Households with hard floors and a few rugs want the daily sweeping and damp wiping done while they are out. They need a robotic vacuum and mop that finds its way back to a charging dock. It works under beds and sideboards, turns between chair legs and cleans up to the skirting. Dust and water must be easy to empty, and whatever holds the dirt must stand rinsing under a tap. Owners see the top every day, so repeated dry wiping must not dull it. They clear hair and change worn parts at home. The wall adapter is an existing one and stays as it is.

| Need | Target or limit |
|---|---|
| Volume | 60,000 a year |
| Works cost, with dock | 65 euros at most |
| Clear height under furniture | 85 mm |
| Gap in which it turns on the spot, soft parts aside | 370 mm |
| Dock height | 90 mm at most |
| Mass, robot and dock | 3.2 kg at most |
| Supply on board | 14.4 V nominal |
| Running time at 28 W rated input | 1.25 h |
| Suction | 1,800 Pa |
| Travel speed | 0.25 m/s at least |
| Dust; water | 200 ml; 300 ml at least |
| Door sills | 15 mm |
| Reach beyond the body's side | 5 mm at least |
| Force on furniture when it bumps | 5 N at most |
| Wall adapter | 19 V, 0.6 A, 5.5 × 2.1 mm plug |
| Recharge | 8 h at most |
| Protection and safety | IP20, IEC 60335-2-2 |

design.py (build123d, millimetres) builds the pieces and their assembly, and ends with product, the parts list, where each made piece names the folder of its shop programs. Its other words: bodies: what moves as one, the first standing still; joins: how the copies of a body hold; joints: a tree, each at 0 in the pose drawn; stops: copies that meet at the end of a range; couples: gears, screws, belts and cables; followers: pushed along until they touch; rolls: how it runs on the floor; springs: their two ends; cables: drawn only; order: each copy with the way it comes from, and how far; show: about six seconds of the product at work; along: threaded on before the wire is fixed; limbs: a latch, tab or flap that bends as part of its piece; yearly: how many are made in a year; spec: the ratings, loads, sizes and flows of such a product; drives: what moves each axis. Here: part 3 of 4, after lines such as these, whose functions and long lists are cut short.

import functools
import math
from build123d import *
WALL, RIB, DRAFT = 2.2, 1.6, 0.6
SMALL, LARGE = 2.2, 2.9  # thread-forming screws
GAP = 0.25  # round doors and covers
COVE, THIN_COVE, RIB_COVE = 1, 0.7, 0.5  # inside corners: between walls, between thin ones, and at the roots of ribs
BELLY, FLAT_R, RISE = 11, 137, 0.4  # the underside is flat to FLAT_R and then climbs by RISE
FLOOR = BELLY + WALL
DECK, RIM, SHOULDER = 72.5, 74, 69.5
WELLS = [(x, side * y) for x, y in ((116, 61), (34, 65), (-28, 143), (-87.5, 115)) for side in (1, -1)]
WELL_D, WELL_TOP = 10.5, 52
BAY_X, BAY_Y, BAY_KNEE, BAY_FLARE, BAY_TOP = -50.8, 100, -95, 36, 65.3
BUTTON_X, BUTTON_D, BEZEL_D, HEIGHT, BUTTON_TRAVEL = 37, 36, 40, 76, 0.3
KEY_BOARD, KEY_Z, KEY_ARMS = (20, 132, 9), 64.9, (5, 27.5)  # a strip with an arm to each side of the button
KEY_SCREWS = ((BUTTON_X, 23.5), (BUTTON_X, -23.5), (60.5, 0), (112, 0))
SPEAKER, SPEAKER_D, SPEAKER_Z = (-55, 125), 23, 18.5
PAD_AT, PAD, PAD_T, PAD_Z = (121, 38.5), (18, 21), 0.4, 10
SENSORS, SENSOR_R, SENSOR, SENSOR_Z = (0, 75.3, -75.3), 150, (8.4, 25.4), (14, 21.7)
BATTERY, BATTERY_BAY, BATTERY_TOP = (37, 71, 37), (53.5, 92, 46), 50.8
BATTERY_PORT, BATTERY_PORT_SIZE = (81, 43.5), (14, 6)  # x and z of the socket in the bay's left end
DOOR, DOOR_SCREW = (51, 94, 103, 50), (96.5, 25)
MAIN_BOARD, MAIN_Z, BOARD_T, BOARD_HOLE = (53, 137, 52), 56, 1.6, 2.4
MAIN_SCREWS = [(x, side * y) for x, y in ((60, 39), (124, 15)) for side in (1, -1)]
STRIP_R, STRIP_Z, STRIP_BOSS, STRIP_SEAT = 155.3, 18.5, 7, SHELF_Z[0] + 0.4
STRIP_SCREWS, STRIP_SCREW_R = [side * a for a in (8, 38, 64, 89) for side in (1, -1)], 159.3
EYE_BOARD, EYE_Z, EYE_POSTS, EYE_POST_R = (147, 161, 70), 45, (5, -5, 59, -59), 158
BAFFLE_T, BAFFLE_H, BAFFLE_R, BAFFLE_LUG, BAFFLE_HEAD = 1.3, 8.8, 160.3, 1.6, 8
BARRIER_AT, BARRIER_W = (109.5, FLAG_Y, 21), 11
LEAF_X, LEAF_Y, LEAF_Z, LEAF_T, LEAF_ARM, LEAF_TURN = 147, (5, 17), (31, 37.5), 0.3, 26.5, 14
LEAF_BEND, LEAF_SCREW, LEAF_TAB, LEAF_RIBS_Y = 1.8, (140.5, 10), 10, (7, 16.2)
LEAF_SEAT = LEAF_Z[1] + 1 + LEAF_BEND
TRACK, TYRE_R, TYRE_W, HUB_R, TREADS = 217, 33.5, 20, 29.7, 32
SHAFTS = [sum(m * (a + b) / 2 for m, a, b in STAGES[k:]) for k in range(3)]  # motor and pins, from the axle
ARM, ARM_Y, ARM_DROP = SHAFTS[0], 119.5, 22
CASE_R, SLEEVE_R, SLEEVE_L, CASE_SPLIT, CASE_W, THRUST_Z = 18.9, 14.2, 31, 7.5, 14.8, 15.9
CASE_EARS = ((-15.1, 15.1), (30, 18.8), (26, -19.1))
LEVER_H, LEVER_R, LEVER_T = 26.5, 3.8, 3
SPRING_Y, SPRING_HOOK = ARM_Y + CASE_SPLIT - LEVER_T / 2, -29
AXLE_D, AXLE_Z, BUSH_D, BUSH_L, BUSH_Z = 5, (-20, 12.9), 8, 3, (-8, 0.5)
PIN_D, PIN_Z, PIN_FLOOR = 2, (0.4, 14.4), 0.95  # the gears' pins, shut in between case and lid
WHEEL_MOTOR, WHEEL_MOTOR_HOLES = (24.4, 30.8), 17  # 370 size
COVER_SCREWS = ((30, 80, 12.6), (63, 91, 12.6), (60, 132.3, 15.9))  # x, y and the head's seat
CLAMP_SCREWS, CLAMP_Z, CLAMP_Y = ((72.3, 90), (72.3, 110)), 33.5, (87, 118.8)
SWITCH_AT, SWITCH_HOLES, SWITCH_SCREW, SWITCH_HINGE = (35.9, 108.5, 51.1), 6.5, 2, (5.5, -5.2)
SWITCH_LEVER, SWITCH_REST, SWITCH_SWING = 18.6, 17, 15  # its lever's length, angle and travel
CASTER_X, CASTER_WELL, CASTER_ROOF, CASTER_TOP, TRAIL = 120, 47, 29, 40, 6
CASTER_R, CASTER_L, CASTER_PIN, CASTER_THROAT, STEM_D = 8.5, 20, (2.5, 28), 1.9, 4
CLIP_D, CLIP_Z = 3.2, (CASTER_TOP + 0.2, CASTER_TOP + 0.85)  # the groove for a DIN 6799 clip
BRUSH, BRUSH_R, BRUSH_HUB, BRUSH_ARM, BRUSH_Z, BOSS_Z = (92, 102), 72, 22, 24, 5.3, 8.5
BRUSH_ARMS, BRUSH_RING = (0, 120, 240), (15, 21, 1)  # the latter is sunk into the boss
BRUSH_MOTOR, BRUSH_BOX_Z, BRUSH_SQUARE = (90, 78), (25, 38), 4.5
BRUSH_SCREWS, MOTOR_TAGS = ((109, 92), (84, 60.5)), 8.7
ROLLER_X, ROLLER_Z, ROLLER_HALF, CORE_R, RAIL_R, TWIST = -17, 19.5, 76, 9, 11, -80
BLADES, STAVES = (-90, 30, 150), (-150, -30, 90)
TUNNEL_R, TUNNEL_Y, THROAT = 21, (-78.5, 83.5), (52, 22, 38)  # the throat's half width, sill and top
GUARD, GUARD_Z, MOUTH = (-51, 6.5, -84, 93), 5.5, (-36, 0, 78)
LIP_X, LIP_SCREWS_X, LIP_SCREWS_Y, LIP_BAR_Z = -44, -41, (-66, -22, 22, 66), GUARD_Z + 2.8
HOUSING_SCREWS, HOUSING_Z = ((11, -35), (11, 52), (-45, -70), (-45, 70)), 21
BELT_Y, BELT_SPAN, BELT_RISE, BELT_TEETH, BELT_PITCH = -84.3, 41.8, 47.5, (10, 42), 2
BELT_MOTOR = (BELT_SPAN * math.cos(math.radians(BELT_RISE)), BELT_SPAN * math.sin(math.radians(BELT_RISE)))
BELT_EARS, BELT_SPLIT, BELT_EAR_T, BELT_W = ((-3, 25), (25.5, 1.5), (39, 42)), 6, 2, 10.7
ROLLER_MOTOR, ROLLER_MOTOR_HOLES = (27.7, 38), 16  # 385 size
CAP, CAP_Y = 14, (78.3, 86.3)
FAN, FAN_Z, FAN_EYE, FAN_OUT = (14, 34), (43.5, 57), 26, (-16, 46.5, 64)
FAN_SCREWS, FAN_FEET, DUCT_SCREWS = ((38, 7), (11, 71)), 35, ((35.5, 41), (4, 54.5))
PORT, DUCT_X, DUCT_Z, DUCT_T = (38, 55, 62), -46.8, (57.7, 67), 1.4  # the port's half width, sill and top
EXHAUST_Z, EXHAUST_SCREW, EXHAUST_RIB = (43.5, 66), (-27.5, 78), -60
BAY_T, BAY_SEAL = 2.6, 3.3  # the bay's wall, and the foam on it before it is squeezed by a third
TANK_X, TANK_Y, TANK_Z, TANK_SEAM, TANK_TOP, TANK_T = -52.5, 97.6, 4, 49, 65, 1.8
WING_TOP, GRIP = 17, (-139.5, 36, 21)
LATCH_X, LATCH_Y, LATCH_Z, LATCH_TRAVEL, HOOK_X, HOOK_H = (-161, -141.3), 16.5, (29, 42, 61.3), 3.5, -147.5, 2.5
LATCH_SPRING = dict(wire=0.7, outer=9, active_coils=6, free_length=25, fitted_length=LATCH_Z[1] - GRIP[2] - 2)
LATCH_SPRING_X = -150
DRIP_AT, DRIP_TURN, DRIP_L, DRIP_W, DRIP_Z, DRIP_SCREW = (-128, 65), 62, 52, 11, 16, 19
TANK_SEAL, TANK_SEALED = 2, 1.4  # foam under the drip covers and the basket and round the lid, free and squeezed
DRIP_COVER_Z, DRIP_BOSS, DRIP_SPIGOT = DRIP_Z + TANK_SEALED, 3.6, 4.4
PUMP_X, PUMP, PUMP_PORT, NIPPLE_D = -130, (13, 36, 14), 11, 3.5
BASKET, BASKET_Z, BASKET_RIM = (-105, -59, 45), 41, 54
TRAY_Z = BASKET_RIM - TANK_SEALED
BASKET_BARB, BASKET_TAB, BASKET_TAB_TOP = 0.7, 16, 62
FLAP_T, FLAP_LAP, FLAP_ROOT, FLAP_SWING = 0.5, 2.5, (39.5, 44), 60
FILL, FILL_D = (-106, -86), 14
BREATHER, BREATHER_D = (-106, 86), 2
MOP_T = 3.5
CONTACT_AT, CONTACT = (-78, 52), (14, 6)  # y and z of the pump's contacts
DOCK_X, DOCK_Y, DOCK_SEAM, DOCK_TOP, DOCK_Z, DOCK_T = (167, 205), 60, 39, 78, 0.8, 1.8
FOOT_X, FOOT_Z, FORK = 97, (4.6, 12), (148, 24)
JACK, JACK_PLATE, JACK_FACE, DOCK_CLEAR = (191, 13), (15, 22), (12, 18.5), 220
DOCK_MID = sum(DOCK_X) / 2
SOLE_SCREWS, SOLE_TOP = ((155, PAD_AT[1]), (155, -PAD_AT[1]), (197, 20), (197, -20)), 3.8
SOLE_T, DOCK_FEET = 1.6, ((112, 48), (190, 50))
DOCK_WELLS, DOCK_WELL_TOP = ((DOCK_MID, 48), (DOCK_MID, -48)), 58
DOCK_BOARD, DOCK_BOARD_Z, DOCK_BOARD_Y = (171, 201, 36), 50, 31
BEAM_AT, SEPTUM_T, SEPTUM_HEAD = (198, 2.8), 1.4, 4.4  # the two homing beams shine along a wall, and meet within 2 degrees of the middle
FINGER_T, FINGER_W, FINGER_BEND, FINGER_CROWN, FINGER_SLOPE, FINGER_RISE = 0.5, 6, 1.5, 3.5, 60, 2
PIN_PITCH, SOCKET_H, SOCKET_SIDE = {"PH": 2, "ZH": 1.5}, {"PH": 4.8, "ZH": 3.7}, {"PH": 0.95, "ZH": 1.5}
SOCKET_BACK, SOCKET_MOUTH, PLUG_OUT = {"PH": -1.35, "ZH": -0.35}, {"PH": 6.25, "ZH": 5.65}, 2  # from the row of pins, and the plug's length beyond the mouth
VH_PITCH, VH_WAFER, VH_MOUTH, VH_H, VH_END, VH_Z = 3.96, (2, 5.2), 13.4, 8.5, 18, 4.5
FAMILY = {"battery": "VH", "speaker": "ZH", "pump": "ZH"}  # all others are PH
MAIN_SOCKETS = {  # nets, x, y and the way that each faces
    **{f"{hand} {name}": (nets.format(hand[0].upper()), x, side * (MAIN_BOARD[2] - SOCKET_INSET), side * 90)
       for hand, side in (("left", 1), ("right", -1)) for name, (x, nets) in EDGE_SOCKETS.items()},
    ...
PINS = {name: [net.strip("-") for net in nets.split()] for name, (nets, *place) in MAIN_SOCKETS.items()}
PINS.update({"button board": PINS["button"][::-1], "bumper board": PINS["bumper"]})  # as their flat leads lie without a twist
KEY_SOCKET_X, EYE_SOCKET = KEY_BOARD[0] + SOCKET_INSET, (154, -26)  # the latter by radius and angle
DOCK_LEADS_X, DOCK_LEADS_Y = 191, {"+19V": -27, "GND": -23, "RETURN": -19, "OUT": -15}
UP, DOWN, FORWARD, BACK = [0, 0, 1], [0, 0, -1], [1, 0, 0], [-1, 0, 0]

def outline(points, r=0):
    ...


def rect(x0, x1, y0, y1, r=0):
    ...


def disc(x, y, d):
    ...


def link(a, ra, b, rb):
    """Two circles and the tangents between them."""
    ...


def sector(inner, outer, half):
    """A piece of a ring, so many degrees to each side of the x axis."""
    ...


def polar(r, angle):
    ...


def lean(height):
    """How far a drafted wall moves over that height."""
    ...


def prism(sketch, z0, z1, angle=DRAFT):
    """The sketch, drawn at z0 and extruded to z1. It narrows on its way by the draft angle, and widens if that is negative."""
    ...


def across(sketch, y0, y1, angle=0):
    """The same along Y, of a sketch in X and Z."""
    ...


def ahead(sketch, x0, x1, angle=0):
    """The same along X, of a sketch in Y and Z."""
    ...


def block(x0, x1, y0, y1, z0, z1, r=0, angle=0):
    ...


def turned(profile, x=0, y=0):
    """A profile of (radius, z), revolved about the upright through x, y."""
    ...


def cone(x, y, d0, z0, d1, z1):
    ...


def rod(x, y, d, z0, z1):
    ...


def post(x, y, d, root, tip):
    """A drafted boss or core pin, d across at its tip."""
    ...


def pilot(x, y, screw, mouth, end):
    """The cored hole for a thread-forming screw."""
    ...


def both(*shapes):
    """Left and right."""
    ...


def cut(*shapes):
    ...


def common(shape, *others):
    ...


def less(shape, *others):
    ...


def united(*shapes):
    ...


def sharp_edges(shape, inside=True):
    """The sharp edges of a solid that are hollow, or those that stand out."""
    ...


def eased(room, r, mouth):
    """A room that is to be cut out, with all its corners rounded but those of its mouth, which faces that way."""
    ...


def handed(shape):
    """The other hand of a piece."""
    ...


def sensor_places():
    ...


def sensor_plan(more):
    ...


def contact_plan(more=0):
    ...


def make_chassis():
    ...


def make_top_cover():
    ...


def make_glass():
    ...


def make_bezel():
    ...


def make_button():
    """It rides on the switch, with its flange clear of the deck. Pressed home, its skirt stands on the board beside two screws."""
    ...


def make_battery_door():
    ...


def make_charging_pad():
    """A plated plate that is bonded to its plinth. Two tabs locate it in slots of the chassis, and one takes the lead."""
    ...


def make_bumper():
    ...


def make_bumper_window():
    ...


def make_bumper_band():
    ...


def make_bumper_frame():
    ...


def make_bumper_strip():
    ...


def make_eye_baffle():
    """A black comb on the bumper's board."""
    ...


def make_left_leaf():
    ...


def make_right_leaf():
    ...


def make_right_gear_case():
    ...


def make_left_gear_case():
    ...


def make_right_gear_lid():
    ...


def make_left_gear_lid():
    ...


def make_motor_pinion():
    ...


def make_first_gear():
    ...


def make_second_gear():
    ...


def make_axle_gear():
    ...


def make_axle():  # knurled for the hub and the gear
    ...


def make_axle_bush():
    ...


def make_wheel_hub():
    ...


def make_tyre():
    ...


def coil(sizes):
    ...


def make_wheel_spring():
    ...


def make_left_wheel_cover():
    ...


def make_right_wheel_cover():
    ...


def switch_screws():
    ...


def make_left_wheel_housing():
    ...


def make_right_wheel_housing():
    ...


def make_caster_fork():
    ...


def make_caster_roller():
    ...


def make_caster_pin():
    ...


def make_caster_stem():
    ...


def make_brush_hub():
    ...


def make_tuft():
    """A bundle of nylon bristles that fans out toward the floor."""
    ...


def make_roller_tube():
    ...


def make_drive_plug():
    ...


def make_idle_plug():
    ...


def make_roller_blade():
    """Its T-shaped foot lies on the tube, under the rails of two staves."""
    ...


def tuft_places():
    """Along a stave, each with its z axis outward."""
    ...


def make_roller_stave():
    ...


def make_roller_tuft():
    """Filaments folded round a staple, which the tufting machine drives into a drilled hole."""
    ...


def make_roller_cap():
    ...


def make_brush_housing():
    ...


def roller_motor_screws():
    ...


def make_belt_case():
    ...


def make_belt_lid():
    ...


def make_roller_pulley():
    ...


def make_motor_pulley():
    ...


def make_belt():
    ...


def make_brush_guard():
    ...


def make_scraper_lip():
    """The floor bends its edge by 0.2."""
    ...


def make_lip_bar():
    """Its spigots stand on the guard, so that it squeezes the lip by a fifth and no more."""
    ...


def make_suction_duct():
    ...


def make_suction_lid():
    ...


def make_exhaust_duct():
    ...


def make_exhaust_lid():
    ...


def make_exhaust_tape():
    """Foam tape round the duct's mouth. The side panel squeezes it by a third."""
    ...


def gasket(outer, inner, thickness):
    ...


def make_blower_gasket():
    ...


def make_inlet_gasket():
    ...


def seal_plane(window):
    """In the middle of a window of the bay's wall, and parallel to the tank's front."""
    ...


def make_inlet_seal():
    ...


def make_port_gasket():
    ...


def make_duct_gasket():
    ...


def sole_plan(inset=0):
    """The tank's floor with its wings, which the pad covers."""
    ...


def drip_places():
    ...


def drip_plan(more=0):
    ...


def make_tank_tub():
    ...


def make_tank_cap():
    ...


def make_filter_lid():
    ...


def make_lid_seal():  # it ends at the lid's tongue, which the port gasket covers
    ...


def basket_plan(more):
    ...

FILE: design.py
def make_filter_basket():  # its grid is the first filter
    with BuildPart() as part:
        add([prism(basket_plan(0), BASKET_RIM, BASKET_Z), prism(basket_plan(2.8), BASKET_RIM, BASKET_RIM + 1.2, 0)])
        cut(prism(basket_plan(-1.2), BASKET_RIM + 1.2, BASKET_Z + 1.2))
        fillet(sharp_edges(part.part), THIN_COVE)
        cut(*(block(x, x + 19.6, y - 1.1, y + 1.1, 40, 43) for x in (BASKET[0] + 2.7, BASKET[1] - 22.3) for y in (3.6 * k for k in range(-11, 12))))
        # at each end a barb catches under the tray and holds the gasket squeezed, and a tab frees it and lifts the basket out
        x0, x1 = ((BASKET[0] + BASKET[1] + side * BASKET_TAB) / 2 for side in (-1, 1))
        end, catch = BASKET[2], TRAY_Z - TANK_T
        add(both(ahead(outline([(end - 0.6, catch), (end + BASKET_BARB, catch), (end + BASKET_BARB, catch - 0.5), (end - 0.6, catch - 3)]), x0, x1),
                 block(x0, x1, end - 1.2, end + 0.4, BASKET_RIM + 1.2, BASKET_TAB_TOP, angle=DRAFT)))
    return part.part


def flap_plane():
    """The inner face of the dust pocket's front wall."""
    return Plane((TANK_X - 2.3 - lean(TANK_Z + 2), 0, 0), x_dir=(0, -1, 0), z_dir=(-1, 0, lean(1)))


def make_inlet_flap():
    """Bonded along its top edge. The air lifts it, and it falls shut and keeps the dirt in when the tank is carried."""
    half, sill, top = THROAT
    with BuildPart() as part:
        extrude(flap_plane() * rect(-half - FLAP_LAP, half + FLAP_LAP, sill - FLAP_LAP, FLAP_ROOT[1], 2), amount=FLAP_T)
    return part.part


def make_basket_gasket():
    return gasket(basket_plan(2.8), basket_plan(0), TANK_SEAL)


def make_foam_filter():
    with BuildPart() as part:
        extrude(basket_plan(-1), amount=3)
    return part.part


def make_pleated_filter():
    with BuildPart() as part:
        add(prism(basket_plan(-0.9), 0, 10, 0))  # its foam edge presses on the basket
        x0, x1 = BASKET[0] + 3, BASKET[1] - 3
        cut(*(ahead(outline([(y - 1.3, z + way), (y + 1.3, z + way), (y + 0.2, z - way * 8.5), (y - 0.2, z - way * 8.5)]), x0, x1)
              for k in range(-11, 11) for y, z, way in ((3.6 * k + 0.9, 10, 1), (3.6 * k + 2.7, 0, -1))))
    return part.part


def make_fill_plug():
    r = FILL_D / 2
    with BuildPart() as part:
        add(turned([(0, -0.2), (r + 2.2, -0.2), (r + 2.2, -2), (r + 0.35, -2), (r + 0.35, -3.8),
                    (r + 0.7, -4.3), (r + 0.7, -4.8), (r - 0.6, -6.5), (r - 2, -6.5), (r - 2, -2), (0, -2)]))
    return part.part


def make_latch():
    (rear, front), (low, ledge, top) = LATCH_X, LATCH_Z
    ramp = outline([(HOOK_X, top - 1), (front - 0.3, top - 1), (front - 0.4, BAY_TOP - 0.8), (HOOK_X + 1.1, BAY_TOP + HOOK_H), (HOOK_X + 0.1, BAY_TOP + HOOK_H)])
    with BuildPart() as part:
        add([block(rear, front, -LATCH_Y, LATCH_Y, ledge, top, 1, DRAFT), block(rear + 3, front, -LATCH_Y, LATCH_Y, ledge, low, 1, DRAFT)])
        cut(eased(ahead(rect(2.2 - LATCH_Y, LATCH_Y - 2.2, ledge + 2.2, top - 2, 1.5), rear - 1, front - 2.2, DRAFT), COVE, BACK),
            eased(block(rear + 4.8, front - 1.8, -LATCH_Y + 1.8, LATCH_Y - 1.8, ledge, low - 1, 1, -DRAFT), THIN_COVE, DOWN))
        # the hook: a face that catches, and three ribs that lead in
        add([common(across(ramp, -9, 9),
                    united(block(-170, HOOK_X + 1.8, -8, 8, top - 1, 70, angle=DRAFT),
                           *(block(HOOK_X + 1, 0, y - 1, y + 1, top - 1, 70, angle=DRAFT) for y in (-6.5, 0, 6.5)))),
             post(LATCH_SPRING_X, 0, 7, ledge + 0.1, ledge - 2.8)])
        cut(post(LATCH_SPRING_X, 0, 4, ledge - 3, ledge))
    return part.part


def make_latch_spring():
    return coil(LATCH_SPRING)


def make_drip_cover():
    """Two spigots stand on the tub's bosses and set the gasket's squeeze."""
    ends = [side * DRIP_SCREW for side in (1, -1)]
    with BuildPart() as part:
        add([prism(drip_plan(), 0, 2, 0), *(post(x, 0, 5.6, 1, DRIP_BOSS) for x in ends), *(post(x, 0, DRIP_SPIGOT, 0, -TANK_SEALED) for x in ends)])
        add(turned([(0, 1), (NIPPLE_D / 2 + 0.05, 1), (NIPPLE_D / 2, 7), (1.4, 8), (0, 8)], -8, 0))
        cut(*(post(x, 0, 2.4, -TANK_SEALED - 0.1, DRIP_BOSS + 0.1) for x in ends), post(-8, 0, 1.2, -0.1, 8.1))
    return part.part


def make_drip_gasket():
    return gasket(drip_plan(0.3), [link((-11.5, 0), 3.6, (11.5, 0), 3.6), *(disc(side * DRIP_SCREW, 0, DRIP_SPIGOT) for side in (1, -1))], TANK_SEAL)


def make_mop_pad():  # flat under the tank's finger recess
    with BuildPart() as part:
        extrude(sole_plan(1.5), amount=MOP_T)
    return part.part


def make_pad_binding():
    with BuildPart() as part:
        add(prism(sole_plan(0.1), 0, TANK_Z, 0))
        fillet(part.edges().filter_by(Plane.XY), 1.2)
        cut(prism(sole_plan(1.5), -1, MOP_T, 0), prism(sole_plan(5), 0, 5, 0))
    return part.part

def make_hook_tape():
    with BuildPart() as part:
        Box(20, 60, 1, align=(Align.CENTER, Align.CENTER, Align.MIN))
    return part.part


# The dock

def tower_plan(inset=0):
    return rect(DOCK_X[0] + inset, DOCK_X[1] - inset, -DOCK_Y + inset, DOCK_Y - inset, max(2.4 - inset, 0.6))


def foot_plan(inset=0):
    with BuildSketch() as sketch:
        add(rect(FOOT_X + inset, DOCK_X[1] - inset, -DOCK_Y + inset, DOCK_Y - inset))
        add(rect(0, FORK[0] + inset, -FORK[1] - inset, FORK[1] + inset), mode=Mode.SUBTRACT)
        corners = sketch.vertices().group_by(Axis.X)
        fillet(corners[0], 10 - inset)
        fillet(corners[1], 14 + inset)
        fillet(corners[2], max(2.4 - inset, 0.6))
    return sketch.sketch


def dock_skin(inset):
    """The base's outside, or the room so far inside it: a ramp that runs up to the tower."""
    side = outline([(FOOT_X - 1, -1), (210, -1), (210, DOCK_SEAM - inset), (DOCK_X[0] + 0.4 + inset, DOCK_SEAM - inset),
                    (DOCK_X[0] + inset, FOOT_Z[1] + 2 - inset), (DOCK_X[0] - 2 + inset, FOOT_Z[1] - inset), (FOOT_X - 1, FOOT_Z[0] - inset)])
    return common(prism(foot_plan(inset), DOCK_Z - (inset > 0), 45), across(side, -70, 70))


def make_dock_base():
    x, y = PAD_AT
    with BuildPart() as part:
        # the shell, the lip for the cap, and a mound round each contact
        add(dock_skin(0))
        fillet(sharp_edges(part.part).filter_by(Axis.Y), COVE)  # where the ramp meets the tower
        add([less(prism(tower_plan(DOCK_T + 0.55), DOCK_SEAM - 1, DOCK_SEAM + 2, 0), prism(tower_plan(DOCK_T + 1.8), DOCK_SEAM, 45, 0)),
             *both(common(prism(link((x - 5, y), 7, (x + 6, y), 7), 3, 12, 0), Pos(0, 0, 0.7) * dock_skin(0)))])
        add([*(cone(a, b, 10.6, DOCK_SEAM - 1, 10, DOCK_WELL_TOP) for a, b in DOCK_WELLS), *both(post(DOCK_MID, DOCK_BOARD_Y, 4.8, DOCK_SEAM - 1, DOCK_BOARD_Z))])
        # the wall between the homing beams, with a head that hides each from the other side
        nose = DOCK_BOARD[0] - 0.6
        add([block(nose, BEAM_AT[0] - 1.2, -SEPTUM_T / 2, SEPTUM_T / 2, DOCK_SEAM, DOCK_BOARD_Z, angle=DRAFT),
             block(nose, nose + SEPTUM_T, -SEPTUM_HEAD / 2, SEPTUM_HEAD / 2, DOCK_SEAM, DOCK_BOARD_Z, angle=DRAFT)])
        # the hollow, less the sole's bosses and two ribs that take the plug's push on the jack
        ribs = [Pos(JACK[0] + side * (JACK_PLATE[0] / 2 - 0.5), -DOCK_Y) * block(-1.1, 1.1, y, 7.8, 40, z, angle=DRAFT)
                for side in (1, -1) for y, z in ((3.2, 5), (1, JACK_PLATE[1] + 1.1))]
        cut(less(eased(dock_skin(DOCK_T), COVE, DOWN), *ribs, *(post(a, b, 5, 40, SOLE_TOP + FINGER_T * (a < DOCK_X[0])) for a, b in SOLE_SCREWS),
                 *both(post(*DOCK_FEET[0], 2.4, 10, DOCK_Z + SOLE_T))),
            *(cone(a, b, 7.2, 30, 6.4, DOCK_WELL_TOP - 2) for a, b in DOCK_WELLS))
        # round the roots of the wells and the tall bosses, of the wall between the beams, and of the jack's ribs
        fillet([edge for edge in sharp_edges(part.part) if edge.is_closed and (edge @ 0).Z > DOCK_SEAM - WALL], THIN_COVE)
        fillet([edge for edge in sharp_edges(part.part).filter_by_position(Axis.Y, -SEPTUM_T, SEPTUM_T).filter_by_position(Axis.X, nose, BEAM_AT[0])
                if edge.length > 2 * SEPTUM_HEAD], RIB_COVE)
        fillet(sharp_edges(part.part).filter_by_position(Axis.Y, -DOCK_Y, WALL + 1 - DOCK_Y)
               .filter_by_position(Axis.Z, JACK_PLATE[1] + WALL, DOCK_SEAM - 2 * WALL), RIB_COVE)
        # openings for the contacts, the jack and the leads, and the screws' holes
        cut(*both(block(x - 7.5, x + 7.5, y - FINGER_W / 2 - 0.6, y + FINGER_W / 2 + 0.6, 0, 12, 1),
                  pilot(DOCK_MID, DOCK_BOARD_Y, SMALL, DOCK_BOARD_Z, DOCK_SEAM - 2)),
            block(JACK[0] - JACK_PLATE[0] / 2, JACK[0] + JACK_PLATE[0] / 2, -DOCK_Y - 1, -DOCK_Y + 3, JACK_PLATE[1], 0, angle=-DRAFT),
            block(DOCK_LEADS_X - 2.5, DOCK_LEADS_X + 2.5, DOCK_LEADS_Y["+19V"] - 2.5, DOCK_LEADS_Y["OUT"] + 2.5, 30, DOCK_SEAM + 0.5, 2),
            *(rod(a, b, 2.5, 50, 60) for a, b in DOCK_WELLS), *(pilot(a, b, SMALL, SOLE_TOP, 9.5) for a, b in SOLE_SCREWS),
            *(post(a, b, 2.4, DOCK_SEAM + 0.1, 11) for a, b in SOLE_SCREWS[2:]))
    return part.part


def dock_hood(inset, top, shoulder, edge):
    with BuildPart() as part:
        add(block(DOCK_X[0] + inset, DOCK_X[1] - inset, -DOCK_Y + inset, DOCK_Y - inset, DOCK_SEAM, top, angle=DRAFT))
        fillet(part.edges().filter_by(Axis.Y).group_by(Axis.Z)[-1], shoulder)
        fillet([e for e in part.edges() if abs(e.center().Y) > DOCK_Y - 5 and e.center().Z > DOCK_SEAM + 1], edge)
    return part.part


def make_dock_cap():
    inset = lean(DOCK_SEAM - DOCK_Z)
    with BuildPart() as part:
        add(dock_hood(inset, DOCK_TOP, 6, 2))
        cut(less(dock_hood(inset + DOCK_T, DOCK_TOP - 2, 4.2, 0.6), *(post(x, y, 4.8, 80, DOCK_WELL_TOP) for x, y in DOCK_WELLS)))
        cut(*(pilot(x, y, SMALL, DOCK_WELL_TOP, DOCK_TOP - 2.5) for x, y in DOCK_WELLS), rod(DOCK_MID, 0, 3.06, 70, 80))
    return part.part


def make_light_pipe():
    with BuildPart() as part:
        Cylinder(1.5, DOCK_TOP - DOCK_BOARD_Z - 3.2, align=(Align.CENTER, Align.CENTER, Align.MAX))
    return part.part


def make_dock_sole():
    with BuildPart() as part:
        add([prism(foot_plan(DOCK_T + GAP), DOCK_Z, DOCK_Z + SOLE_T, 0), *(rod(x, y, 7.4, DOCK_Z + 1, SOLE_TOP) for x, y in SOLE_SCREWS)])
        cut(*(rod(x, y, d, 0, z) for x, y in SOLE_SCREWS for d, z in ((4.7, DOCK_Z + SOLE_T), (2.5, 5))))
    return part.part


def finger_path():
    """The middle line of a dock contact: its root, its arm, and the crown that the robot's pad holds down by 1.6."""
    slope, middle, elbow = math.radians(FINGER_SLOPE), FINGER_T / 2, -4.5
    peak = PAD_Z - PAD_T - SOLE_TOP - middle + (FINGER_CROWN + middle) * (1 / math.cos(slope) - 1)
    rise, reach = math.tan(math.radians(FINGER_RISE)), PAD_AT[0] - SOLE_SCREWS[0][0]
    run = (peak - middle - (elbow - reach) * rise) / (math.tan(slope) - rise)
    knee = peak - run * math.tan(slope)
    return [(4, middle), (elbow, middle), (reach + run, knee), (reach, peak), (reach - run, knee)]


def make_dock_contact():
    with BuildPart() as part:
        with BuildSketch(Plane.XZ):
            with BuildLine() as path:
                Polyline(*finger_path())
                corners = path.vertices().sort_by(Axis.X)
                fillet(corners[3], 10 * FINGER_BEND + FINGER_T / 2)
                fillet(corners[2], FINGER_BEND + FINGER_T / 2)
                fillet(corners[1], FINGER_CROWN + FINGER_T / 2)
            trace(line_width=FINGER_T)
        extrude(amount=FINGER_W / 2, both=True)
        cut(rod(0, 0, 2.4, -1, 1))
    return part.part


# Circuit boards, bare

def board(plan, holes):
    with BuildPart() as part:
        extrude(plan, amount=BOARD_T, dir=(0, 0, 1))
        cut(*(rod(x, y, BOARD_HOLE, -1, 3) for x, y in holes))
    return part.part


def main_board_plan():
    x0, x1, half = MAIN_BOARD
    return outline([(x0, -half), (x1 - 8, -half), (x1, 8 - half), (x1, half - 8), (x1 - 8, half), (x0, half)])


def make_main_board():
    x, y = MAIN_SOCKETS["battery"][1:3]
    return less(board(main_board_plan(), MAIN_SCREWS), *(rod(x + k * VH_PITCH, y, 1.7, -1, 3) for k in (-1, 0, 1)))  # with the battery socket's large holes


def make_button_board():
    (x0, x1, half), (wide, long) = KEY_BOARD, KEY_ARMS
    with BuildSketch() as plan:
        add([rect(x0, x1, -half, half), rect(BUTTON_X - wide, BUTTON_X + wide, -long, long)])
        fillet([corner for corner in plan.vertices() if abs(corner.Y) < long - 1 and x0 + 1 < corner.X < x1 - 1], 1.5)
    return board(plan.sketch, KEY_SCREWS)


def make_bumper_board():
    return board(sector(*EYE_BOARD), [polar(EYE_POST_R, a) for a in EYE_POSTS])


def dock_board_plan():
    return rect(DOCK_BOARD[0], DOCK_BOARD[1], -DOCK_BOARD[2], DOCK_BOARD[2])


def make_dock_board():
    return board(dock_board_plan(), [(DOCK_MID, side * DOCK_BOARD_Y) for side in (1, -1)])


# Bought parts

def pan_screw(d, length, head, high, point):
    with BuildPart() as part:
        add(turned([(0, -length), (0.1 * d if point else 0.38 * d, -length), (d / 2, -length + (0.8 if point else 0.12) * d),
                    (d / 2, 0), (head / 2, 0), (head / 2, 0.5 * high), (0.32 * head, high), (0, high)]))
        cut(*(Rot(0, 0, a) * block(-0.27 * head, 0.27 * head, -0.06 * head, 0.06 * head, 0.4 * high, high + 1) for a in (0, 90)))
    return part.part


def tapping(d, length):
    return pan_screw(d, length, 1.9 * d, 0.83 * d, True)


def machine_screw(d, length):
    return pan_screw(d, length, {2: 4, 2.5: 5, 3: 5.6}[d], 0.8 * d, False)


def ring(bore, outside, width):
    with BuildPart() as part:
        Cylinder(outside / 2, width, align=(Align.CENTER, Align.CENTER, Align.MIN))
        if bore:
            Hole(bore / 2)
    return part.part


def make_clip():
    with BuildPart() as part:
        add(ring(CLIP_D, 7, 0.6))
        cut(prism(outline([(0, -1.2), (4, -1.7), (4, 1.7), (0, 1.2)]), -1, 1, 0))
    return part.part


def can_motor(size, boss, shaft, holes, screw):
    """A brushed motor's can, behind its front face, with two tapped holes on y and two tags."""
    d, length = size
    with BuildPart() as part:
        add(turned([(0, boss[1]), (boss[0] / 2, boss[1]), (boss[0] / 2, 0), (d / 2 - 0.8, 0), (d / 2, -0.8),
                    (d / 2, -length), (3.2, -length), (3.2, -length - 1.5), (0, -length - 1.5)]))
        add([block(-1, 1, y - 0.25, y + 0.25, -length - 3.5, -length + 1) for y in (d / 2 - 3.5, 3.5 - d / 2)])
        cut(rod(0, 0, shaft + 0.06, -60, 9), rod(0, 0, d - 9.4 + 0.4, -length + 4, -6), *(rod(0, side * holes / 2, screw, -4, 1) for side in (1, -1)))
    return part.part


def make_wheel_motor():
    d, length = WHEEL_MOTOR
    with BuildPart() as part:
        add([can_motor(WHEEL_MOTOR, (6.4, 1.5), 2, WHEEL_MOTOR_HOLES, 3), rod(0, 0, 22, -length - 3.2, -length - 2),
             block(-10.5, -8, -2, 2, -length - 6.5, -length - 3), block(7.5, 11, -6, 6, -length - 8, -length - 3)])  # Hall board, sensor and socket
        cut(rod(0, 0, 2.06, -60, 9))
    return part.part


def make_wheel_rotor():
    d, length = WHEEL_MOTOR
    return united(rod(0, 0, 2, -length - 6.5, 5.6), rod(0, 0, d - 9.4, -length + 4.2, -6.2), rod(0, 0, 13, -length - 6.5, -length - 4))  # with the encoder's magnet


def make_roller_motor():
    return can_motor(ROLLER_MOTOR, (10, 2.3), 2.3, ROLLER_MOTOR_HOLES, 2.5)


def make_roller_rotor():
    d, length = ROLLER_MOTOR
    return united(rod(0, 0, 2.3, -length - 1.5, 8.6), rod(0, 0, d - 9.4, -length + 4.2, -6.2))


@functools.cache
def brush_gearmotor():
    """The left one: an upright motor on a flat spur gearbox."""
    low, high = BRUSH_BOX_Z
    with BuildPart() as part:
        add([prism(link(BRUSH, 11.3, BRUSH_MOTOR, 13.5), low, high, 0), rod(*BRUSH, 11, 11.5, low),
             rod(*BRUSH_MOTOR, 24.4, high, high + 19), rod(*BRUSH_MOTOR, 7, high + 19, high + 20.5),
             *(Pos(*BRUSH_MOTOR) * block(x - 1, x + 1, -0.25, 0.25, high + 18, high + 23) for x in (-MOTOR_TAGS, MOTOR_TAGS)),
             *(prism(link(at, 3.3, (92, 92 if at[0] > 100 else 72), 5), low, low + 2.5, 0) for at in BRUSH_SCREWS)])
        cut(rod(*BRUSH, 6.1, 0, high - 2), rod(*BRUSH, 19, low + 2, low + 6), *(rod(x, y, 3.2, 0, 30) for x, y in BRUSH_SCREWS))
    return part.part


def make_brush_output():
    """The gear motor's shaft. Its square has a barb that bites into the soft hub."""
    half = BRUSH_SQUARE / 2
    return united(rod(0, 0, 6, 11, BRUSH_BOX_Z[1] - 2.2), rod(0, 0, 18.6, BRUSH_BOX_Z[0] + 2.1, BRUSH_BOX_Z[0] + 5.9),
                  block(-half, half, -half, half, BRUSH_Z - 0.3, 11),
                  block(-half - 0.2, half + 0.2, -half - 0.2, half + 0.2, BRUSH_Z + 1.5, BRUSH_Z + 0.5, angle=15))


def volute(inset):
    """The blower's scroll, about its axis, with the outlet toward -x."""
    mouth, near, far = FAN_OUT[0] - FAN[0], FAN_OUT[1] - FAN[1], FAN_OUT[2] - FAN[1]
    with BuildSketch() as sketch:
        with BuildLine():
            spiral = [polar(far - inset - 5 * k / 8, 90 - 37 * k) for k in range(9)]
            Spline(*spiral)
            Polyline(spiral[-1], (spiral[-1][0], near + inset), (mouth - inset, near + inset), (mouth - inset, far - inset), spiral[0])
        make_face()
    return sketch.sketch


def make_blower():
    low, high = FAN_Z
    with BuildPart() as part:
        add([Pos(*FAN) * prism(volute(0), low, high, 0), rod(*FAN, 25, FAN_FEET, low),
             *(prism(link(at, 3.3, FAN, 6), FAN_FEET, FAN_FEET + 2.5, 0) for at in FAN_SCREWS)])
        cut(Pos(*FAN) * prism(volute(1.2), low + 1.2, high - 1.2, 0), rod(*FAN, FAN_EYE, high - 2, high + 1),
            rod(*FAN, 3.06, FAN_FEET + 1, high), rod(*FAN, 14.4, FAN_FEET + 2, low - 1), *(rod(x, y, 3.2, 0, 40) for x, y in FAN_SCREWS))
        add([rod(x, y, 4.4, high - 3.2, DUCT_Z[0]) for x, y in DUCT_SCREWS])
        cut(*(rod(x, y, 2, high - 2.8, 60) for x, y in DUCT_SCREWS))
    return part.part


def make_impeller():
    low, high = FAN_Z
    with BuildPart() as part:
        add([rod(0, 0, 3, FAN_FEET + 1.2, low + 3), rod(0, 0, 14, FAN_FEET + 2.1, low - 1.1),
             turned([(0, low + 1.7), (19.5, low + 1.7), (19.5, low + 2.7), (6, low + 2.7), (2, low + 7), (0, low + 7)])])
        add([Rot(0, 0, 40 * k) * Pos(9, 0) * Rot(0, 0, -50) * block(0, 12, -0.4, 0.4, low + 2, high - 2) for k in range(9)])
    return part.part


def make_battery():
    """Four 18650 cells, two by two, with their protection board, in a sleeve."""
    with BuildPart() as part:
        add(across(rect(-BATTERY[0] / 2, BATTERY[0] / 2, 0, BATTERY[2], 9.2), -BATTERY[1] / 2, BATTERY[1] / 2))
        cut(*(across(disc(x, BATTERY[2] / 2 + z, 5), -40, 40) for x, z in (polar(BATTERY[0] / 2 + 0.8, a) for a in range(0, 360, 90))))
    return part.part


def make_battery_socket():
    """About its mouth, which faces -y. Its flange lies behind the bay's wall."""
    wide, high = BATTERY_PORT_SIZE
    return less(united(block(0.05 - wide / 2, wide / 2 - 0.05, 0, 8, -high / 2, high / 2),
                       block(-wide / 2 - 1.5, wide / 2 + 1.5, 2.05, 3.3, -high / 2 - 1.5, high / 2)),
                block(0.8 - wide / 2, wide / 2 - 0.8, -1, 5.5, 0.8 - high / 2, high / 2 - 0.8), block(-0.6, 0.6, -1, 1.5, 0, high))


def make_battery_plug():
    wide, high = BATTERY_PORT_SIZE
    return united(block(0.79 - wide / 2, wide / 2 - 0.79, -1.5, 5.5, 0.8 - high / 2, high / 2 - 0.8),
                  block(-wide / 2, wide / 2, -2.5, -1.5, 0.4 - high / 2, high / 2 - 0.4), block(-0.5, 0.5, -2, 1.4, 0, high / 2))


def make_floor_sensor():
    with BuildPart() as part:
        add(prism(sensor_plan(-0.05 - lean(SENSOR_Z[0] - 13)), *SENSOR_Z))
        cut(*both(block(-2.8, 2.8, 1.5, 10.5, SENSOR_Z[0] - 1, SENSOR_Z[0] + 1.5, 1)))
    return part.part


def make_drop_switch():
    """A 12.8 x 6.5 x 5.8 micro switch on its side, with its tags toward -x."""
    with BuildPart() as part:
        add([block(-1.5, 5, -6.4, 6.4, 0, 5.8), *(block(-5, -1, y - 0.2, y + 0.2, 2.4, 3.4) for y in (-5.08, 0, 5.08))])
        cut(*(rod(0, side * SWITCH_HOLES / 2, 2.05, -1, 7) for side in (1, -1)))
    return part.part


def make_drop_lever():
    """The switch's own lever, about its hinge. The arm presses it in the last quarter of its drop."""
    return united(rod(0, 0, 0.96, -1.5, 1.5), block(-0.15, 0.15, 0, SWITCH_LEVER, -1.5, 1.5))


def make_light_barrier():
    with BuildPart() as part:
        add([block(-3, 10, -BARRIER_W / 2, BARRIER_W / 2, 0, 2), *both(block(4, 10, 1.6, BARRIER_W / 2, 1, 13))])
        cut(rod(0, 0, 2.4, -1, 3))
    return part.part


def make_speaker():
    return turned([(0, 1.5), (9.5, 0.5), (9.5, 0), (SPEAKER_D / 2, 0), (SPEAKER_D / 2, 2.9), (6.5, 3.8), (6.5, 6), (0, 6)])


def make_pump():
    """A sealed diaphragm pump: it draws through a strainer in its side and has two outlets with check valves."""
    wide, long, high = PUMP
    with BuildPart() as part:
        add([across(rect(-wide / 2, wide / 2, 0, high, 2), -long / 2, long / 2), *both(rod(0, PUMP_PORT, NIPPLE_D, high - 1, high + 6))])
        cut(*both(rod(0, PUMP_PORT, 1.6, 3, 30)), across(disc(0, 4, 2), -PUMP_PORT - 1, PUMP_PORT + 1), ahead(disc(0, 4, 2.4), 0, wide))
    return part.part


def hose_ends(side):
    return Vector(PUMP_X, side * PUMP_PORT, TANK_Z + 2 + PUMP[2] + 1), (drip_places()[side < 0] * Pos(-8, 0, DRIP_COVER_Z + 3)).position


def make_hose():
    """Silicone hose, 3 by 5, in an arch along x from the pump's nipple."""
    a, b = hose_ends(1)
    span = math.hypot(b.X - a.X, b.Y - a.Y)
    with BuildPart() as part:
        with BuildLine(Plane.XZ):
            FilletPolyline((0, 0), (0, 16), (span, 16), (span, b.Z - a.Z), radius=10)
        with BuildSketch():
            Circle(2.5)
            Circle(1.5, mode=Mode.SUBTRACT)
        sweep()
    return part.part


def make_bay_contacts():
    """Two sprung pins in a block, along x."""
    with BuildPart() as part:
        add([ahead(contact_plan(0.02), BAY_X + 0.4, BAY_X + 2.2), ahead(contact_plan(1.5), BAY_X + 2.2, BAY_X + 4.5),
             *(ahead(disc(CONTACT_AT[0] + y, CONTACT_AT[1], 2), TANK_X, BAY_X + 1) for y in (-3.5, 3.5))])
    return part.part


def make_tank_contacts():
    """Two pads in a sealed block."""
    return ahead(contact_plan(0.02), TANK_X, TANK_X - 5)


def socket(pins, family="PH"):
    half, high = pins * PIN_PITCH[family] / 2 + SOCKET_SIDE[family], SOCKET_H[family]
    return less(block(SOCKET_BACK[family], SOCKET_MOUTH[family], -half, half, 0, high),
                block(1.4, 7, 0.6 - half, half - 0.6, 0.7, high - 0.7), block(2.5, 7, -0.6, 0.6, high / 2, 6))


def plug(pins, family="PH"):
    """Its rib keys it to the socket's slot."""
    half, high, end = pins * PIN_PITCH[family] / 2 + SOCKET_SIDE[family], SOCKET_H[family], SOCKET_MOUTH[family] + PLUG_OUT
    return united(block(1.4, end, 0.59 - half, half - 0.59, 0.7, high - 0.7),
                  block(end - 0.9, end, -half, half, 0.3, high - 0.3), block(2.6, end, -0.5, 0.5, high / 2, high))


def power_pins(side):
    return [block(VH_WAFER[0], VH_MOUTH, y - side / 2, y + side / 2, VH_Z - side / 2, VH_Z + side / 2) for y in (-VH_PITCH, 0, VH_PITCH)]


def make_power_socket():
    """A wafer with three square pins, and the ledge that keys the plug."""
    half = 1.5 * VH_PITCH
    return united(block(*VH_WAFER, -half, half, 0, VH_H), block(VH_WAFER[0], VH_MOUTH, -VH_PITCH, VH_PITCH, VH_H - 1, VH_H), *power_pins(1.14))


def make_power_plug():
    half = 1.5 * VH_PITCH
    return less(block(VH_WAFER[1], VH_END, -half, half, 0.5, VH_H - 1.1), *power_pins(1.12))


def make_key_switch():
    return less(block(-3, 3, -3, 3, 0, 2.2), rod(0, 0, 3.1, 0.9, 3))


def make_jack():
    """A 5.5 x 2.1 socket in its mounting plate, which slides into the dock's wall."""
    (x, z), (wide, high) = JACK, JACK_PLATE
    with BuildPart() as part:
        add([block(x - wide / 2, x + wide / 2, -DOCK_Y + 0.25, -DOCK_Y + 1.8, high, DOCK_Z + 0.1, angle=-DRAFT),
             block(x - wide / 2 - 1.5, x + wide / 2 + 1.5, -DOCK_Y + 2.05, -DOCK_Y + 3.3, DOCK_Z + SOLE_T, high + 1),
             block(x - JACK_FACE[0] / 2, x + JACK_FACE[0] / 2, -DOCK_Y, -DOCK_Y + 1, DOCK_Z + 0.1, JACK_FACE[1]),
             block(x - 4.5, x + 4.5, -DOCK_Y, -DOCK_Y + 14, z - 5.5, z + 5.5)])
        cut(less(across(disc(x, z, 6), -DOCK_Y - 1, -DOCK_Y + 10), across(disc(x, z, 2), -DOCK_Y + 1, 0)))
    return part.part


# Where the pieces stand

SIDES = (("left", 1), ("right", -1))
FROM_BELOW = Rot(180, 0, 0)


def axle(side):
    return Plane((0, side * ARM_Y, TYRE_R), x_dir=(1, 0, 0), z_dir=(0, side, 0)).location


def mirrored(points):
    return [(x, side * y, *rest) for side in (1, -1) for x, y, *rest in points]


ROLLER = Plane((ROLLER_X, 0, ROLLER_Z), x_dir=(1, 0, 0), z_dir=(0, -1, 0)).location
BELT = ROLLER * Pos(0, 0, -BELT_Y)
IDLE_END = ROLLER * Pos(0, 0, -CAP_Y[0]) * FROM_BELOW
AXLES = [axle(1), axle(-1)]
BRUSHES = [Pos(BRUSH[0], side * BRUSH[1]) * Rot(0, 0, side * -12) for side in (1, -1)]
DROP_LEVERS = [Pos(x + SWITCH_HINGE[0], y + side * SWITCH_HINGE[1], z + 2.9) * Rot(0, 0, -side * SWITCH_REST) * Rot(90 - 90 * side, 0, 0)
               for side, (x, y, z) in zip((1, -1), mirrored([SWITCH_AT]))]
BATTERY_MOUTH = Pos(BATTERY_PORT[0], BATTERY_BAY[2] - lean(BATTERY_PORT[1] - FLOOR), BATTERY_PORT[1])
CASTER = Pos(CASTER_X, 0)
CASTER_AXLE = CASTER * Pos(-TRAIL, 0, CASTER_R) * Rot(90, 0, 0)
BAY_OUTSIDE = Pos(BAY_X + BAY_T, 0, 8) * Rot(0, -DRAFT, 0) * Pos(0, 0, -8) * Plane.YZ.location
HOSES = [Plane(a, x_dir=(b.X - a.X, b.Y - a.Y, 0), z_dir=(0, 0, 1)).location for a, b in map(hose_ends, (1, -1))]
ROLLER_TUFTS = [ROLLER * Rot(0, 0, a) * place for a in STAVES for place in tuft_places()]
SOCKETS = {  # series, board and place
    name: (FAMILY.get(name, "PH") + str(len(PINS[name])), on, at) for name, on, at in (
        *((name, "Main board-1", Pos(x, y, MAIN_Z + BOARD_T) * Rot(0, 0, facing)) for name, (nets, x, y, facing) in MAIN_SOCKETS.items()),
        ("button board", "Button board-1", Pos(KEY_SOCKET_X, 0, KEY_Z) * Rot(0, 180, 0)),
        ("bumper board", "Bumper board-1", Pos(*polar(*EYE_SOCKET), EYE_Z + BOARD_T) * Rot(0, 0, EYE_SOCKET[1] + 90)))
}
BY_SERIES = {series: [name for name, (own, *rest) in SOCKETS.items() if own == series] for series, *place in SOCKETS.values()}

if __name__ == "__main__":
    small, small_long, large = tapping(SMALL, 6.5), tapping(SMALL, 9.5), tapping(LARGE, 9.5)
    copies_of = lambda piece, places: [place * piece for place in places]
    seats = {series: [SOCKETS[name][2] for name in names] for series, names in BY_SERIES.items()}
    assembly = Compound(children=[
        Location() * make_chassis(),  # Chassis-1
        Location() * make_top_cover(),  # Top cover-1
        Pos(0, 0, DECK) * make_glass(),  # Glass-1
        Pos(BUTTON_X, 0, DECK) * make_bezel(),  # Bezel-1
        Pos(BUTTON_X, 0) * make_button(),  # Button-1
        Pos(0, 0, KEY_Z) * make_button_board(),  # Button board-1
        Pos(BUTTON_X, 0, KEY_Z + BOARD_T) * make_key_switch(),  # Key switch-1
        Pos(BUTTON_X, 0, KEY_Z + BOARD_T + 1.3) * ring(0, 3, 1.8),  # Key plunger-1
        *[Pos(x, y, KEY_Z) * FROM_BELOW * small for x, y in KEY_SCREWS],  # Button board screw
        *[Pos(x, y, WELL_TOP - WALL) * FROM_BELOW * large for x, y in WELLS],  # Body screw
        Pos(0, 0, MAIN_Z) * make_main_board(),  # Main board-1
        *[Pos(x, y, MAIN_Z + BOARD_T) * small for x, y in MAIN_SCREWS],  # Main board screw
        *copies_of(socket(2), seats["PH2"]),  # Socket PH2
        *copies_of(plug(2), seats["PH2"]),  # Plug PH2
        *copies_of(socket(3), seats["PH3"]),  # Socket PH3
        *copies_of(plug(3), seats["PH3"]),  # Plug PH3
        *copies_of(socket(4), seats["PH4"]),  # Socket PH4
        *copies_of(plug(4), seats["PH4"]),  # Plug PH4
        *copies_of(socket(5), seats["PH5"]),  # Socket PH5
        *copies_of(plug(5), seats["PH5"]),  # Plug PH5
        *copies_of(socket(6), seats["PH6"]),  # Socket PH6
        *copies_of(plug(6), seats["PH6"]),  # Plug PH6
        *copies_of(socket(7), seats["PH7"]),  # Socket PH7
        *copies_of(plug(7), seats["PH7"]),  # Plug PH7
        *copies_of(socket(2, "ZH"), seats["ZH2"]),  # Socket ZH2
        *copies_of(plug(2, "ZH"), seats["ZH2"]),  # Plug ZH2
        *copies_of(socket(3, "ZH"), seats["ZH3"]),  # Socket ZH3
        *copies_of(plug(3, "ZH"), seats["ZH3"]),  # Plug ZH3
        *copies_of(make_power_socket(), seats["VH3"]),  # Socket VH3
        *copies_of(make_power_plug(), seats["VH3"]),  # Plug VH3
        Pos(sum(BATTERY_BAY[:2]) / 2, 0, FLOOR - 0.1) * make_battery(),  # Battery-1
        Pos(sum(BATTERY_BAY[:2]) / 2, 0, BATTERY_TOP) * block(-12, 12, -25, 25, -1, 0),  # Battery pad-1
        BATTERY_MOUTH * make_battery_socket(),  # Battery socket-1
        BATTERY_MOUTH * make_battery_plug(),  # Battery plug-1
        Location() * make_battery_door(),  # Battery door-1
        *[Pos(x, y, BELLY + 0.9) * FROM_BELOW * small for x, y in mirrored([DOOR_SCREW])],  # Door screw
        *copies_of(make_charging_pad(), [Pos(x, y, PAD_Z - PAD_T) for x, y in mirrored([PAD_AT])]),  # Charging pad
        *copies_of(make_floor_sensor(), sensor_places()),  # Floor sensor
        Pos(*SPEAKER, SPEAKER_Z) * make_speaker(),  # Speaker-1

        Location() * make_bumper(),  # Bumper-1
        Location() * make_bumper_window(),  # Bumper window-1
        Location() * make_bumper_band(),  # Bumper band-1
        Location() * make_bumper_frame(),  # Bumper frame-1
        Location() * make_bumper_strip(),  # Bumper strip-1
        *[Pos(*polar(STRIP_SCREW_R, a), STRIP_SEAT) * FROM_BELOW * small for a in STRIP_SCREWS],  # Strip screw
        Pos(0, 0, EYE_Z) * make_bumper_board(),  # Bumper board-1
        Pos(0, 0, EYE_Z + BOARD_T) * make_eye_baffle(),  # Eye baffle-1
        *[Pos(*polar(EYE_POST_R, a), EYE_Z + BOARD_T + BAFFLE_LUG) * small_long for a in EYE_POSTS],  # Bumper board screw
        Location() * make_left_leaf(),  # Left leaf-1
        Location() * make_right_leaf(),  # Right leaf-1
        *[Pos(x, y, LEAF_SEAT + LEAF_T) * small for x, y in mirrored([LEAF_SCREW])],  # Leaf screw
        *copies_of(make_light_barrier(), [Pos(*at) for at in mirrored([BARRIER_AT])]),  # Light barrier
        *[Pos(x, y, z + 2) * small for x, y, z in mirrored([BARRIER_AT])],  # Barrier screw

        axle(1) * make_left_gear_case(),  # Left gear case-1
        axle(-1) * make_right_gear_case(),  # Right gear case-1
        axle(1) * make_left_gear_lid(),  # Left gear lid-1
        axle(-1) * make_right_gear_lid(),  # Right gear lid-1
        *[axle(side) * Pos(x, -side * y, CASE_SPLIT + 2.9) * small_long for side in (1, -1) for x, y in CASE_EARS],  # Gear case screw
        *copies_of(make_wheel_motor(), [at * Pos(ARM, 0) for at in AXLES]),  # Wheel motor
        *copies_of(make_wheel_rotor(), [at * Pos(ARM, 0) for at in AXLES]),  # Wheel rotor
        *copies_of(machine_screw(3, 5), [at * Pos(ARM, way * WHEEL_MOTOR_HOLES / 2, 1.5) for at in AXLES for way in (1, -1)]),  # Wheel motor screw
        *copies_of(make_motor_pinion(), [at * Pos(ARM, 0) for at in AXLES]),  # Motor pinion
        *copies_of(make_first_gear(), [at * Pos(SHAFTS[1], 0) for at in AXLES]),  # First gear
        *copies_of(make_second_gear(), [at * Pos(SHAFTS[2], 0) for at in AXLES]),  # Second gear
        *copies_of(make_axle_gear(), AXLES),  # Axle gear
        *copies_of(ring(0, PIN_D, PIN_Z[1] - PIN_Z[0]), [at * Pos(x, 0, PIN_Z[0]) for at in AXLES for x in SHAFTS[1:]]),  # Gear pin
        *copies_of(make_axle(), AXLES),  # Axle
        *copies_of(make_axle_bush(), [at * Pos(0, 0, z) for at in AXLES for z in BUSH_Z]),  # Axle bush
        *copies_of(make_wheel_hub(), [at * Pos(0, 0, TRACK / 2 - ARM_Y) for at in AXLES]),  # Wheel hub
        *copies_of(make_tyre(), [at * Pos(0, 0, TRACK / 2 - ARM_Y) for at in AXLES]),  # Tyre
        *copies_of(make_wheel_spring(), [Pos(SPRING_HOOK, side * SPRING_Y, TYRE_R + LEVER_H) * Rot(0, 90, 0) for side in (1, -1)]),  # Wheel spring
        Location() * make_left_wheel_cover(),  # Left wheel cover-1
        Location() * make_right_wheel_cover(),  # Right wheel cover-1

        *[Pos(*at) * FROM_BELOW * small for at in mirrored(COVER_SCREWS)],  # Wheel cover screw
        Location() * make_left_wheel_housing(),  # Left wheel housing-1
        Location() * make_right_wheel_housing(),  # Right wheel housing-1
        *[Pos(x, y, CLAMP_Z + 2.2) * large for x, y in mirrored(CLAMP_SCREWS)],  # Clamp screw
        *copies_of(make_drop_switch(), [Pos(*at) for at in mirrored([SWITCH_AT])]),  # Drop switch
        *copies_of(make_drop_lever(), DROP_LEVERS),  # Drop lever
        *copies_of(tapping(SWITCH_SCREW, 10), [Pos(x, y, z + 5.8) for x, y, z in mirrored(switch_screws())]),  # Switch screw

        CASTER * make_caster_fork(),  # Caster fork-1
        CASTER * make_caster_stem(),  # Caster stem-1
        CASTER * Pos(0, 0, CLIP_Z[0] + 0.02) * make_clip(),  # Caster clip-1
        CASTER_AXLE * make_caster_roller(),  # Caster roller-1
        CASTER_AXLE * make_caster_pin(),  # Caster pin-1

        Location() * brush_gearmotor(),  # Left brush motor-1
        Location() * handed(brush_gearmotor()),  # Right brush motor-1
        BRUSHES[0] * make_brush_output(),  # Left brush shaft-1
        BRUSHES[1] * make_brush_output(),  # Right brush shaft-1
        *[Pos(x, y, BRUSH_BOX_Z[0] + 2.5) * large for x, y in mirrored(BRUSH_SCREWS)],  # Brush motor screw
        *copies_of(make_brush_hub(), BRUSHES),  # Brush hub
        *copies_of(make_tuft(), [at * Rot(0, 0, a) for at in BRUSHES for a in BRUSH_ARMS]),  # Tuft

        Location() * make_brush_housing(),  # Brush housing-1
        *[Pos(x, y, HOUSING_Z + 2.2) * large for x, y in HOUSING_SCREWS],  # Housing screw
        BELT * make_belt_case(),  # Belt case-1
        BELT * make_belt_lid(),  # Belt lid-1
        *copies_of(tapping(SMALL, 13), [BELT * Pos(x, y, BELT_SPLIT + BELT_EAR_T) for x, y in BELT_EARS[:2]]),  # Belt case screw
        BELT * Pos(*BELT_EARS[2], BELT_SPLIT + BELT_EAR_T) * small,  # Belt lid screw-1
        BELT * Pos(*BELT_MOTOR) * Rot(0, 0, BELT_RISE) * make_roller_motor(),  # Roller motor-1
        BELT * Pos(*BELT_MOTOR) * make_roller_rotor(),  # Roller rotor-1
        *copies_of(machine_screw(2.5, 5), [BELT * Pos(x, y, 1.6) for x, y in roller_motor_screws()]),  # Roller motor screw
        BELT * Pos(*BELT_MOTOR) * make_motor_pulley(),  # Motor pulley-1
        BELT * make_roller_pulley(),  # Roller pulley-1
        BELT * make_belt(),  # Belt-1
        BELT * Pos(0, 0, -2.5) * ring(10, 12.1, 4),  # Socket bearing inner-1
        BELT * Pos(0, 0, -2.5) * ring(12.2, 15, 4),  # Socket bearing outer-1
        BELT * Pos(0, 0, 8.8) * ring(3, 4.3, 3),  # Pulley bearing inner-1
        BELT * Pos(0, 0, 8.8) * ring(4.4, 7, 3),  # Pulley bearing outer-1
        ROLLER * make_roller_tube(),  # Roller tube-1
        ROLLER * Pos(0, 0, ROLLER_HALF) * make_drive_plug(),  # Drive plug-1
        ROLLER * Pos(0, 0, -ROLLER_HALF) * FROM_BELOW * make_idle_plug(),  # Idle plug-1
        *copies_of(make_roller_blade(), [ROLLER * Rot(0, 0, a) for a in BLADES]),  # Roller blade
        *copies_of(make_roller_stave(), [ROLLER * Rot(0, 0, a) for a in STAVES]),  # Roller stave
        *copies_of(make_roller_tuft(), ROLLER_TUFTS),  # Roller tuft
        IDLE_END * make_roller_cap(),  # Roller cap-1
        IDLE_END * Pos(0, 0, 0.2) * ring(4, 5.6, 4),  # Cap bearing inner-1
        IDLE_END * Pos(0, 0, 0.2) * ring(5.7, 9, 4),  # Cap bearing outer-1
        Location() * make_brush_guard(),  # Brush guard-1
        Location() * make_scraper_lip(),  # Scraper lip-1
        Location() * make_lip_bar(),  # Lip bar-1
        *[Pos(LIP_SCREWS_X, y, GUARD_Z + 0.9) * FROM_BELOW * small for y in LIP_SCREWS_Y],  # Lip screw

        Location() * make_blower(),  # Blower-1
        Pos(*FAN) * make_impeller(),  # Impeller-1
        *[Pos(x, y, FAN_FEET + 2.5) * large for x, y in FAN_SCREWS],  # Blower screw
        Pos(*FAN, FAN_Z[1]) * make_blower_gasket(),  # Blower gasket-1
        Location() * make_suction_duct(),  # Suction duct-1
        Location() * make_suction_lid(),  # Suction lid-1
        *copies_of(machine_screw(2, 4), [Pos(x, y, DUCT_Z[0] + DUCT_T) for x, y in DUCT_SCREWS]),  # Duct screw
        Location() * make_exhaust_duct(),  # Exhaust duct-1
        Location() * make_exhaust_lid(),  # Exhaust lid-1
        Pos(*EXHAUST_SCREW, EXHAUST_Z[0] + 2) * small,  # Exhaust screw-1
        Location() * make_exhaust_tape(),  # Exhaust tape-1
        BAY_OUTSIDE * make_inlet_gasket(),  # Inlet gasket-1
        seal_plane(THROAT).location * make_inlet_seal(),  # Inlet seal-1
        seal_plane(PORT).location * make_port_gasket(),  # Port gasket-1
        BAY_OUTSIDE * make_duct_gasket(),  # Duct gasket-1
        Location() * make_bay_contacts(),  # Bay contacts-1

        Location() * make_tank_tub(),  # Tank tub-1
        Location() * make_tank_cap(),  # Tank cap-1
        Location() * make_filter_lid(),  # Filter lid-1
        Pos(0, 0, PORT[2]) * make_lid_seal(),  # Lid seal-1
        Location() * make_filter_basket(),  # Filter basket-1
        Pos(0, 0, BASKET_RIM - TANK_SEAL) * make_basket_gasket(),  # Basket gasket-1
        Pos(0, 0, BASKET_Z + 1.2) * make_foam_filter(),  # Foam filter-1
        Pos(0, 0, BASKET_Z + 4.2) * make_pleated_filter(),  # Pleated filter-1
        Location() * make_inlet_flap(),  # Inlet flap-1
        Pos(*FILL, TANK_TOP) * make_fill_plug(),  # Fill plug-1
        Pos(*BREATHER, TANK_TOP - TANK_T) * FROM_BELOW * ring(0, 8, 0.3),  # Breather-1
        Location() * make_latch(),  # Latch-1
        Pos(LATCH_SPRING_X, 0, GRIP[2] + 2) * make_latch_spring(),  # Latch spring-1
        Pos(PUMP_X, 0, TANK_Z + 2) * make_pump(),  # Pump-1
        *copies_of(make_hose(), HOSES),  # Hose
        *copies_of(make_drip_gasket(), [at * Pos(0, 0, DRIP_Z - (TANK_SEAL - TANK_SEALED) / 2) for at in drip_places()]),  # Drip gasket
        *copies_of(make_drip_cover(), [at * Pos(0, 0, DRIP_COVER_Z) for at in drip_places()]),  # Drip cover
        *[at * Pos(way * DRIP_SCREW, 0, DRIP_COVER_Z + DRIP_BOSS) * small_long for at in drip_places() for way in (1, -1)],  # Drip cover screw
        Location() * make_tank_contacts(),  # Tank contacts-1
        *copies_of(make_hook_tape(), [Pos(x, y, TANK_Z - 1) for x, y in mirrored([(-75, 95), (-100, 32)])]),  # Hook tape
        Location() * make_mop_pad(),  # Mop pad-1
        Location() * make_pad_binding(),  # Pad binding-1

        Location() * make_dock_base(),  # Dock base-1
        Location() * make_dock_cap(),  # Dock cap-1
        Location() * make_dock_sole(),  # Dock sole-1
        Pos(DOCK_MID, 0, DOCK_TOP) * make_light_pipe(),  # Light pipe-1
        Pos(0, 0, DOCK_BOARD_Z) * make_dock_board(),  # Dock board-1
        Location() * make_jack(),  # Jack-1
        *copies_of(make_dock_contact(), [Pos(x, y, SOLE_TOP) for x, y in SOLE_SCREWS[:2]]),  # Dock contact
        *[Pos(DOCK_MID, side * DOCK_BOARD_Y, DOCK_BOARD_Z + BOARD_T) * small for side in (1, -1)],  # Dock board screw
        *[Pos(x, y, DOCK_WELL_TOP - 2) * FROM_BELOW * small for x, y in DOCK_WELLS],  # Dock cap screw
        *[Pos(x, y, DOCK_Z + SOLE_T) * FROM_BELOW * small for x, y in SOLE_SCREWS],  # Sole screw
        *copies_of(cone(0, 0, 8, 0, 7, -DOCK_Z), [Pos(x, y, DOCK_Z) for x, y in mirrored(DOCK_FEET)]),  # Dock foot
    ])


# The product

WHITE, BLACK, YELLOW, SMOKE = "#f2f3f4 plastic", "#1c1c1e plastic", "#f5b800 plastic", "#3a3f43 smoked translucent plastic"
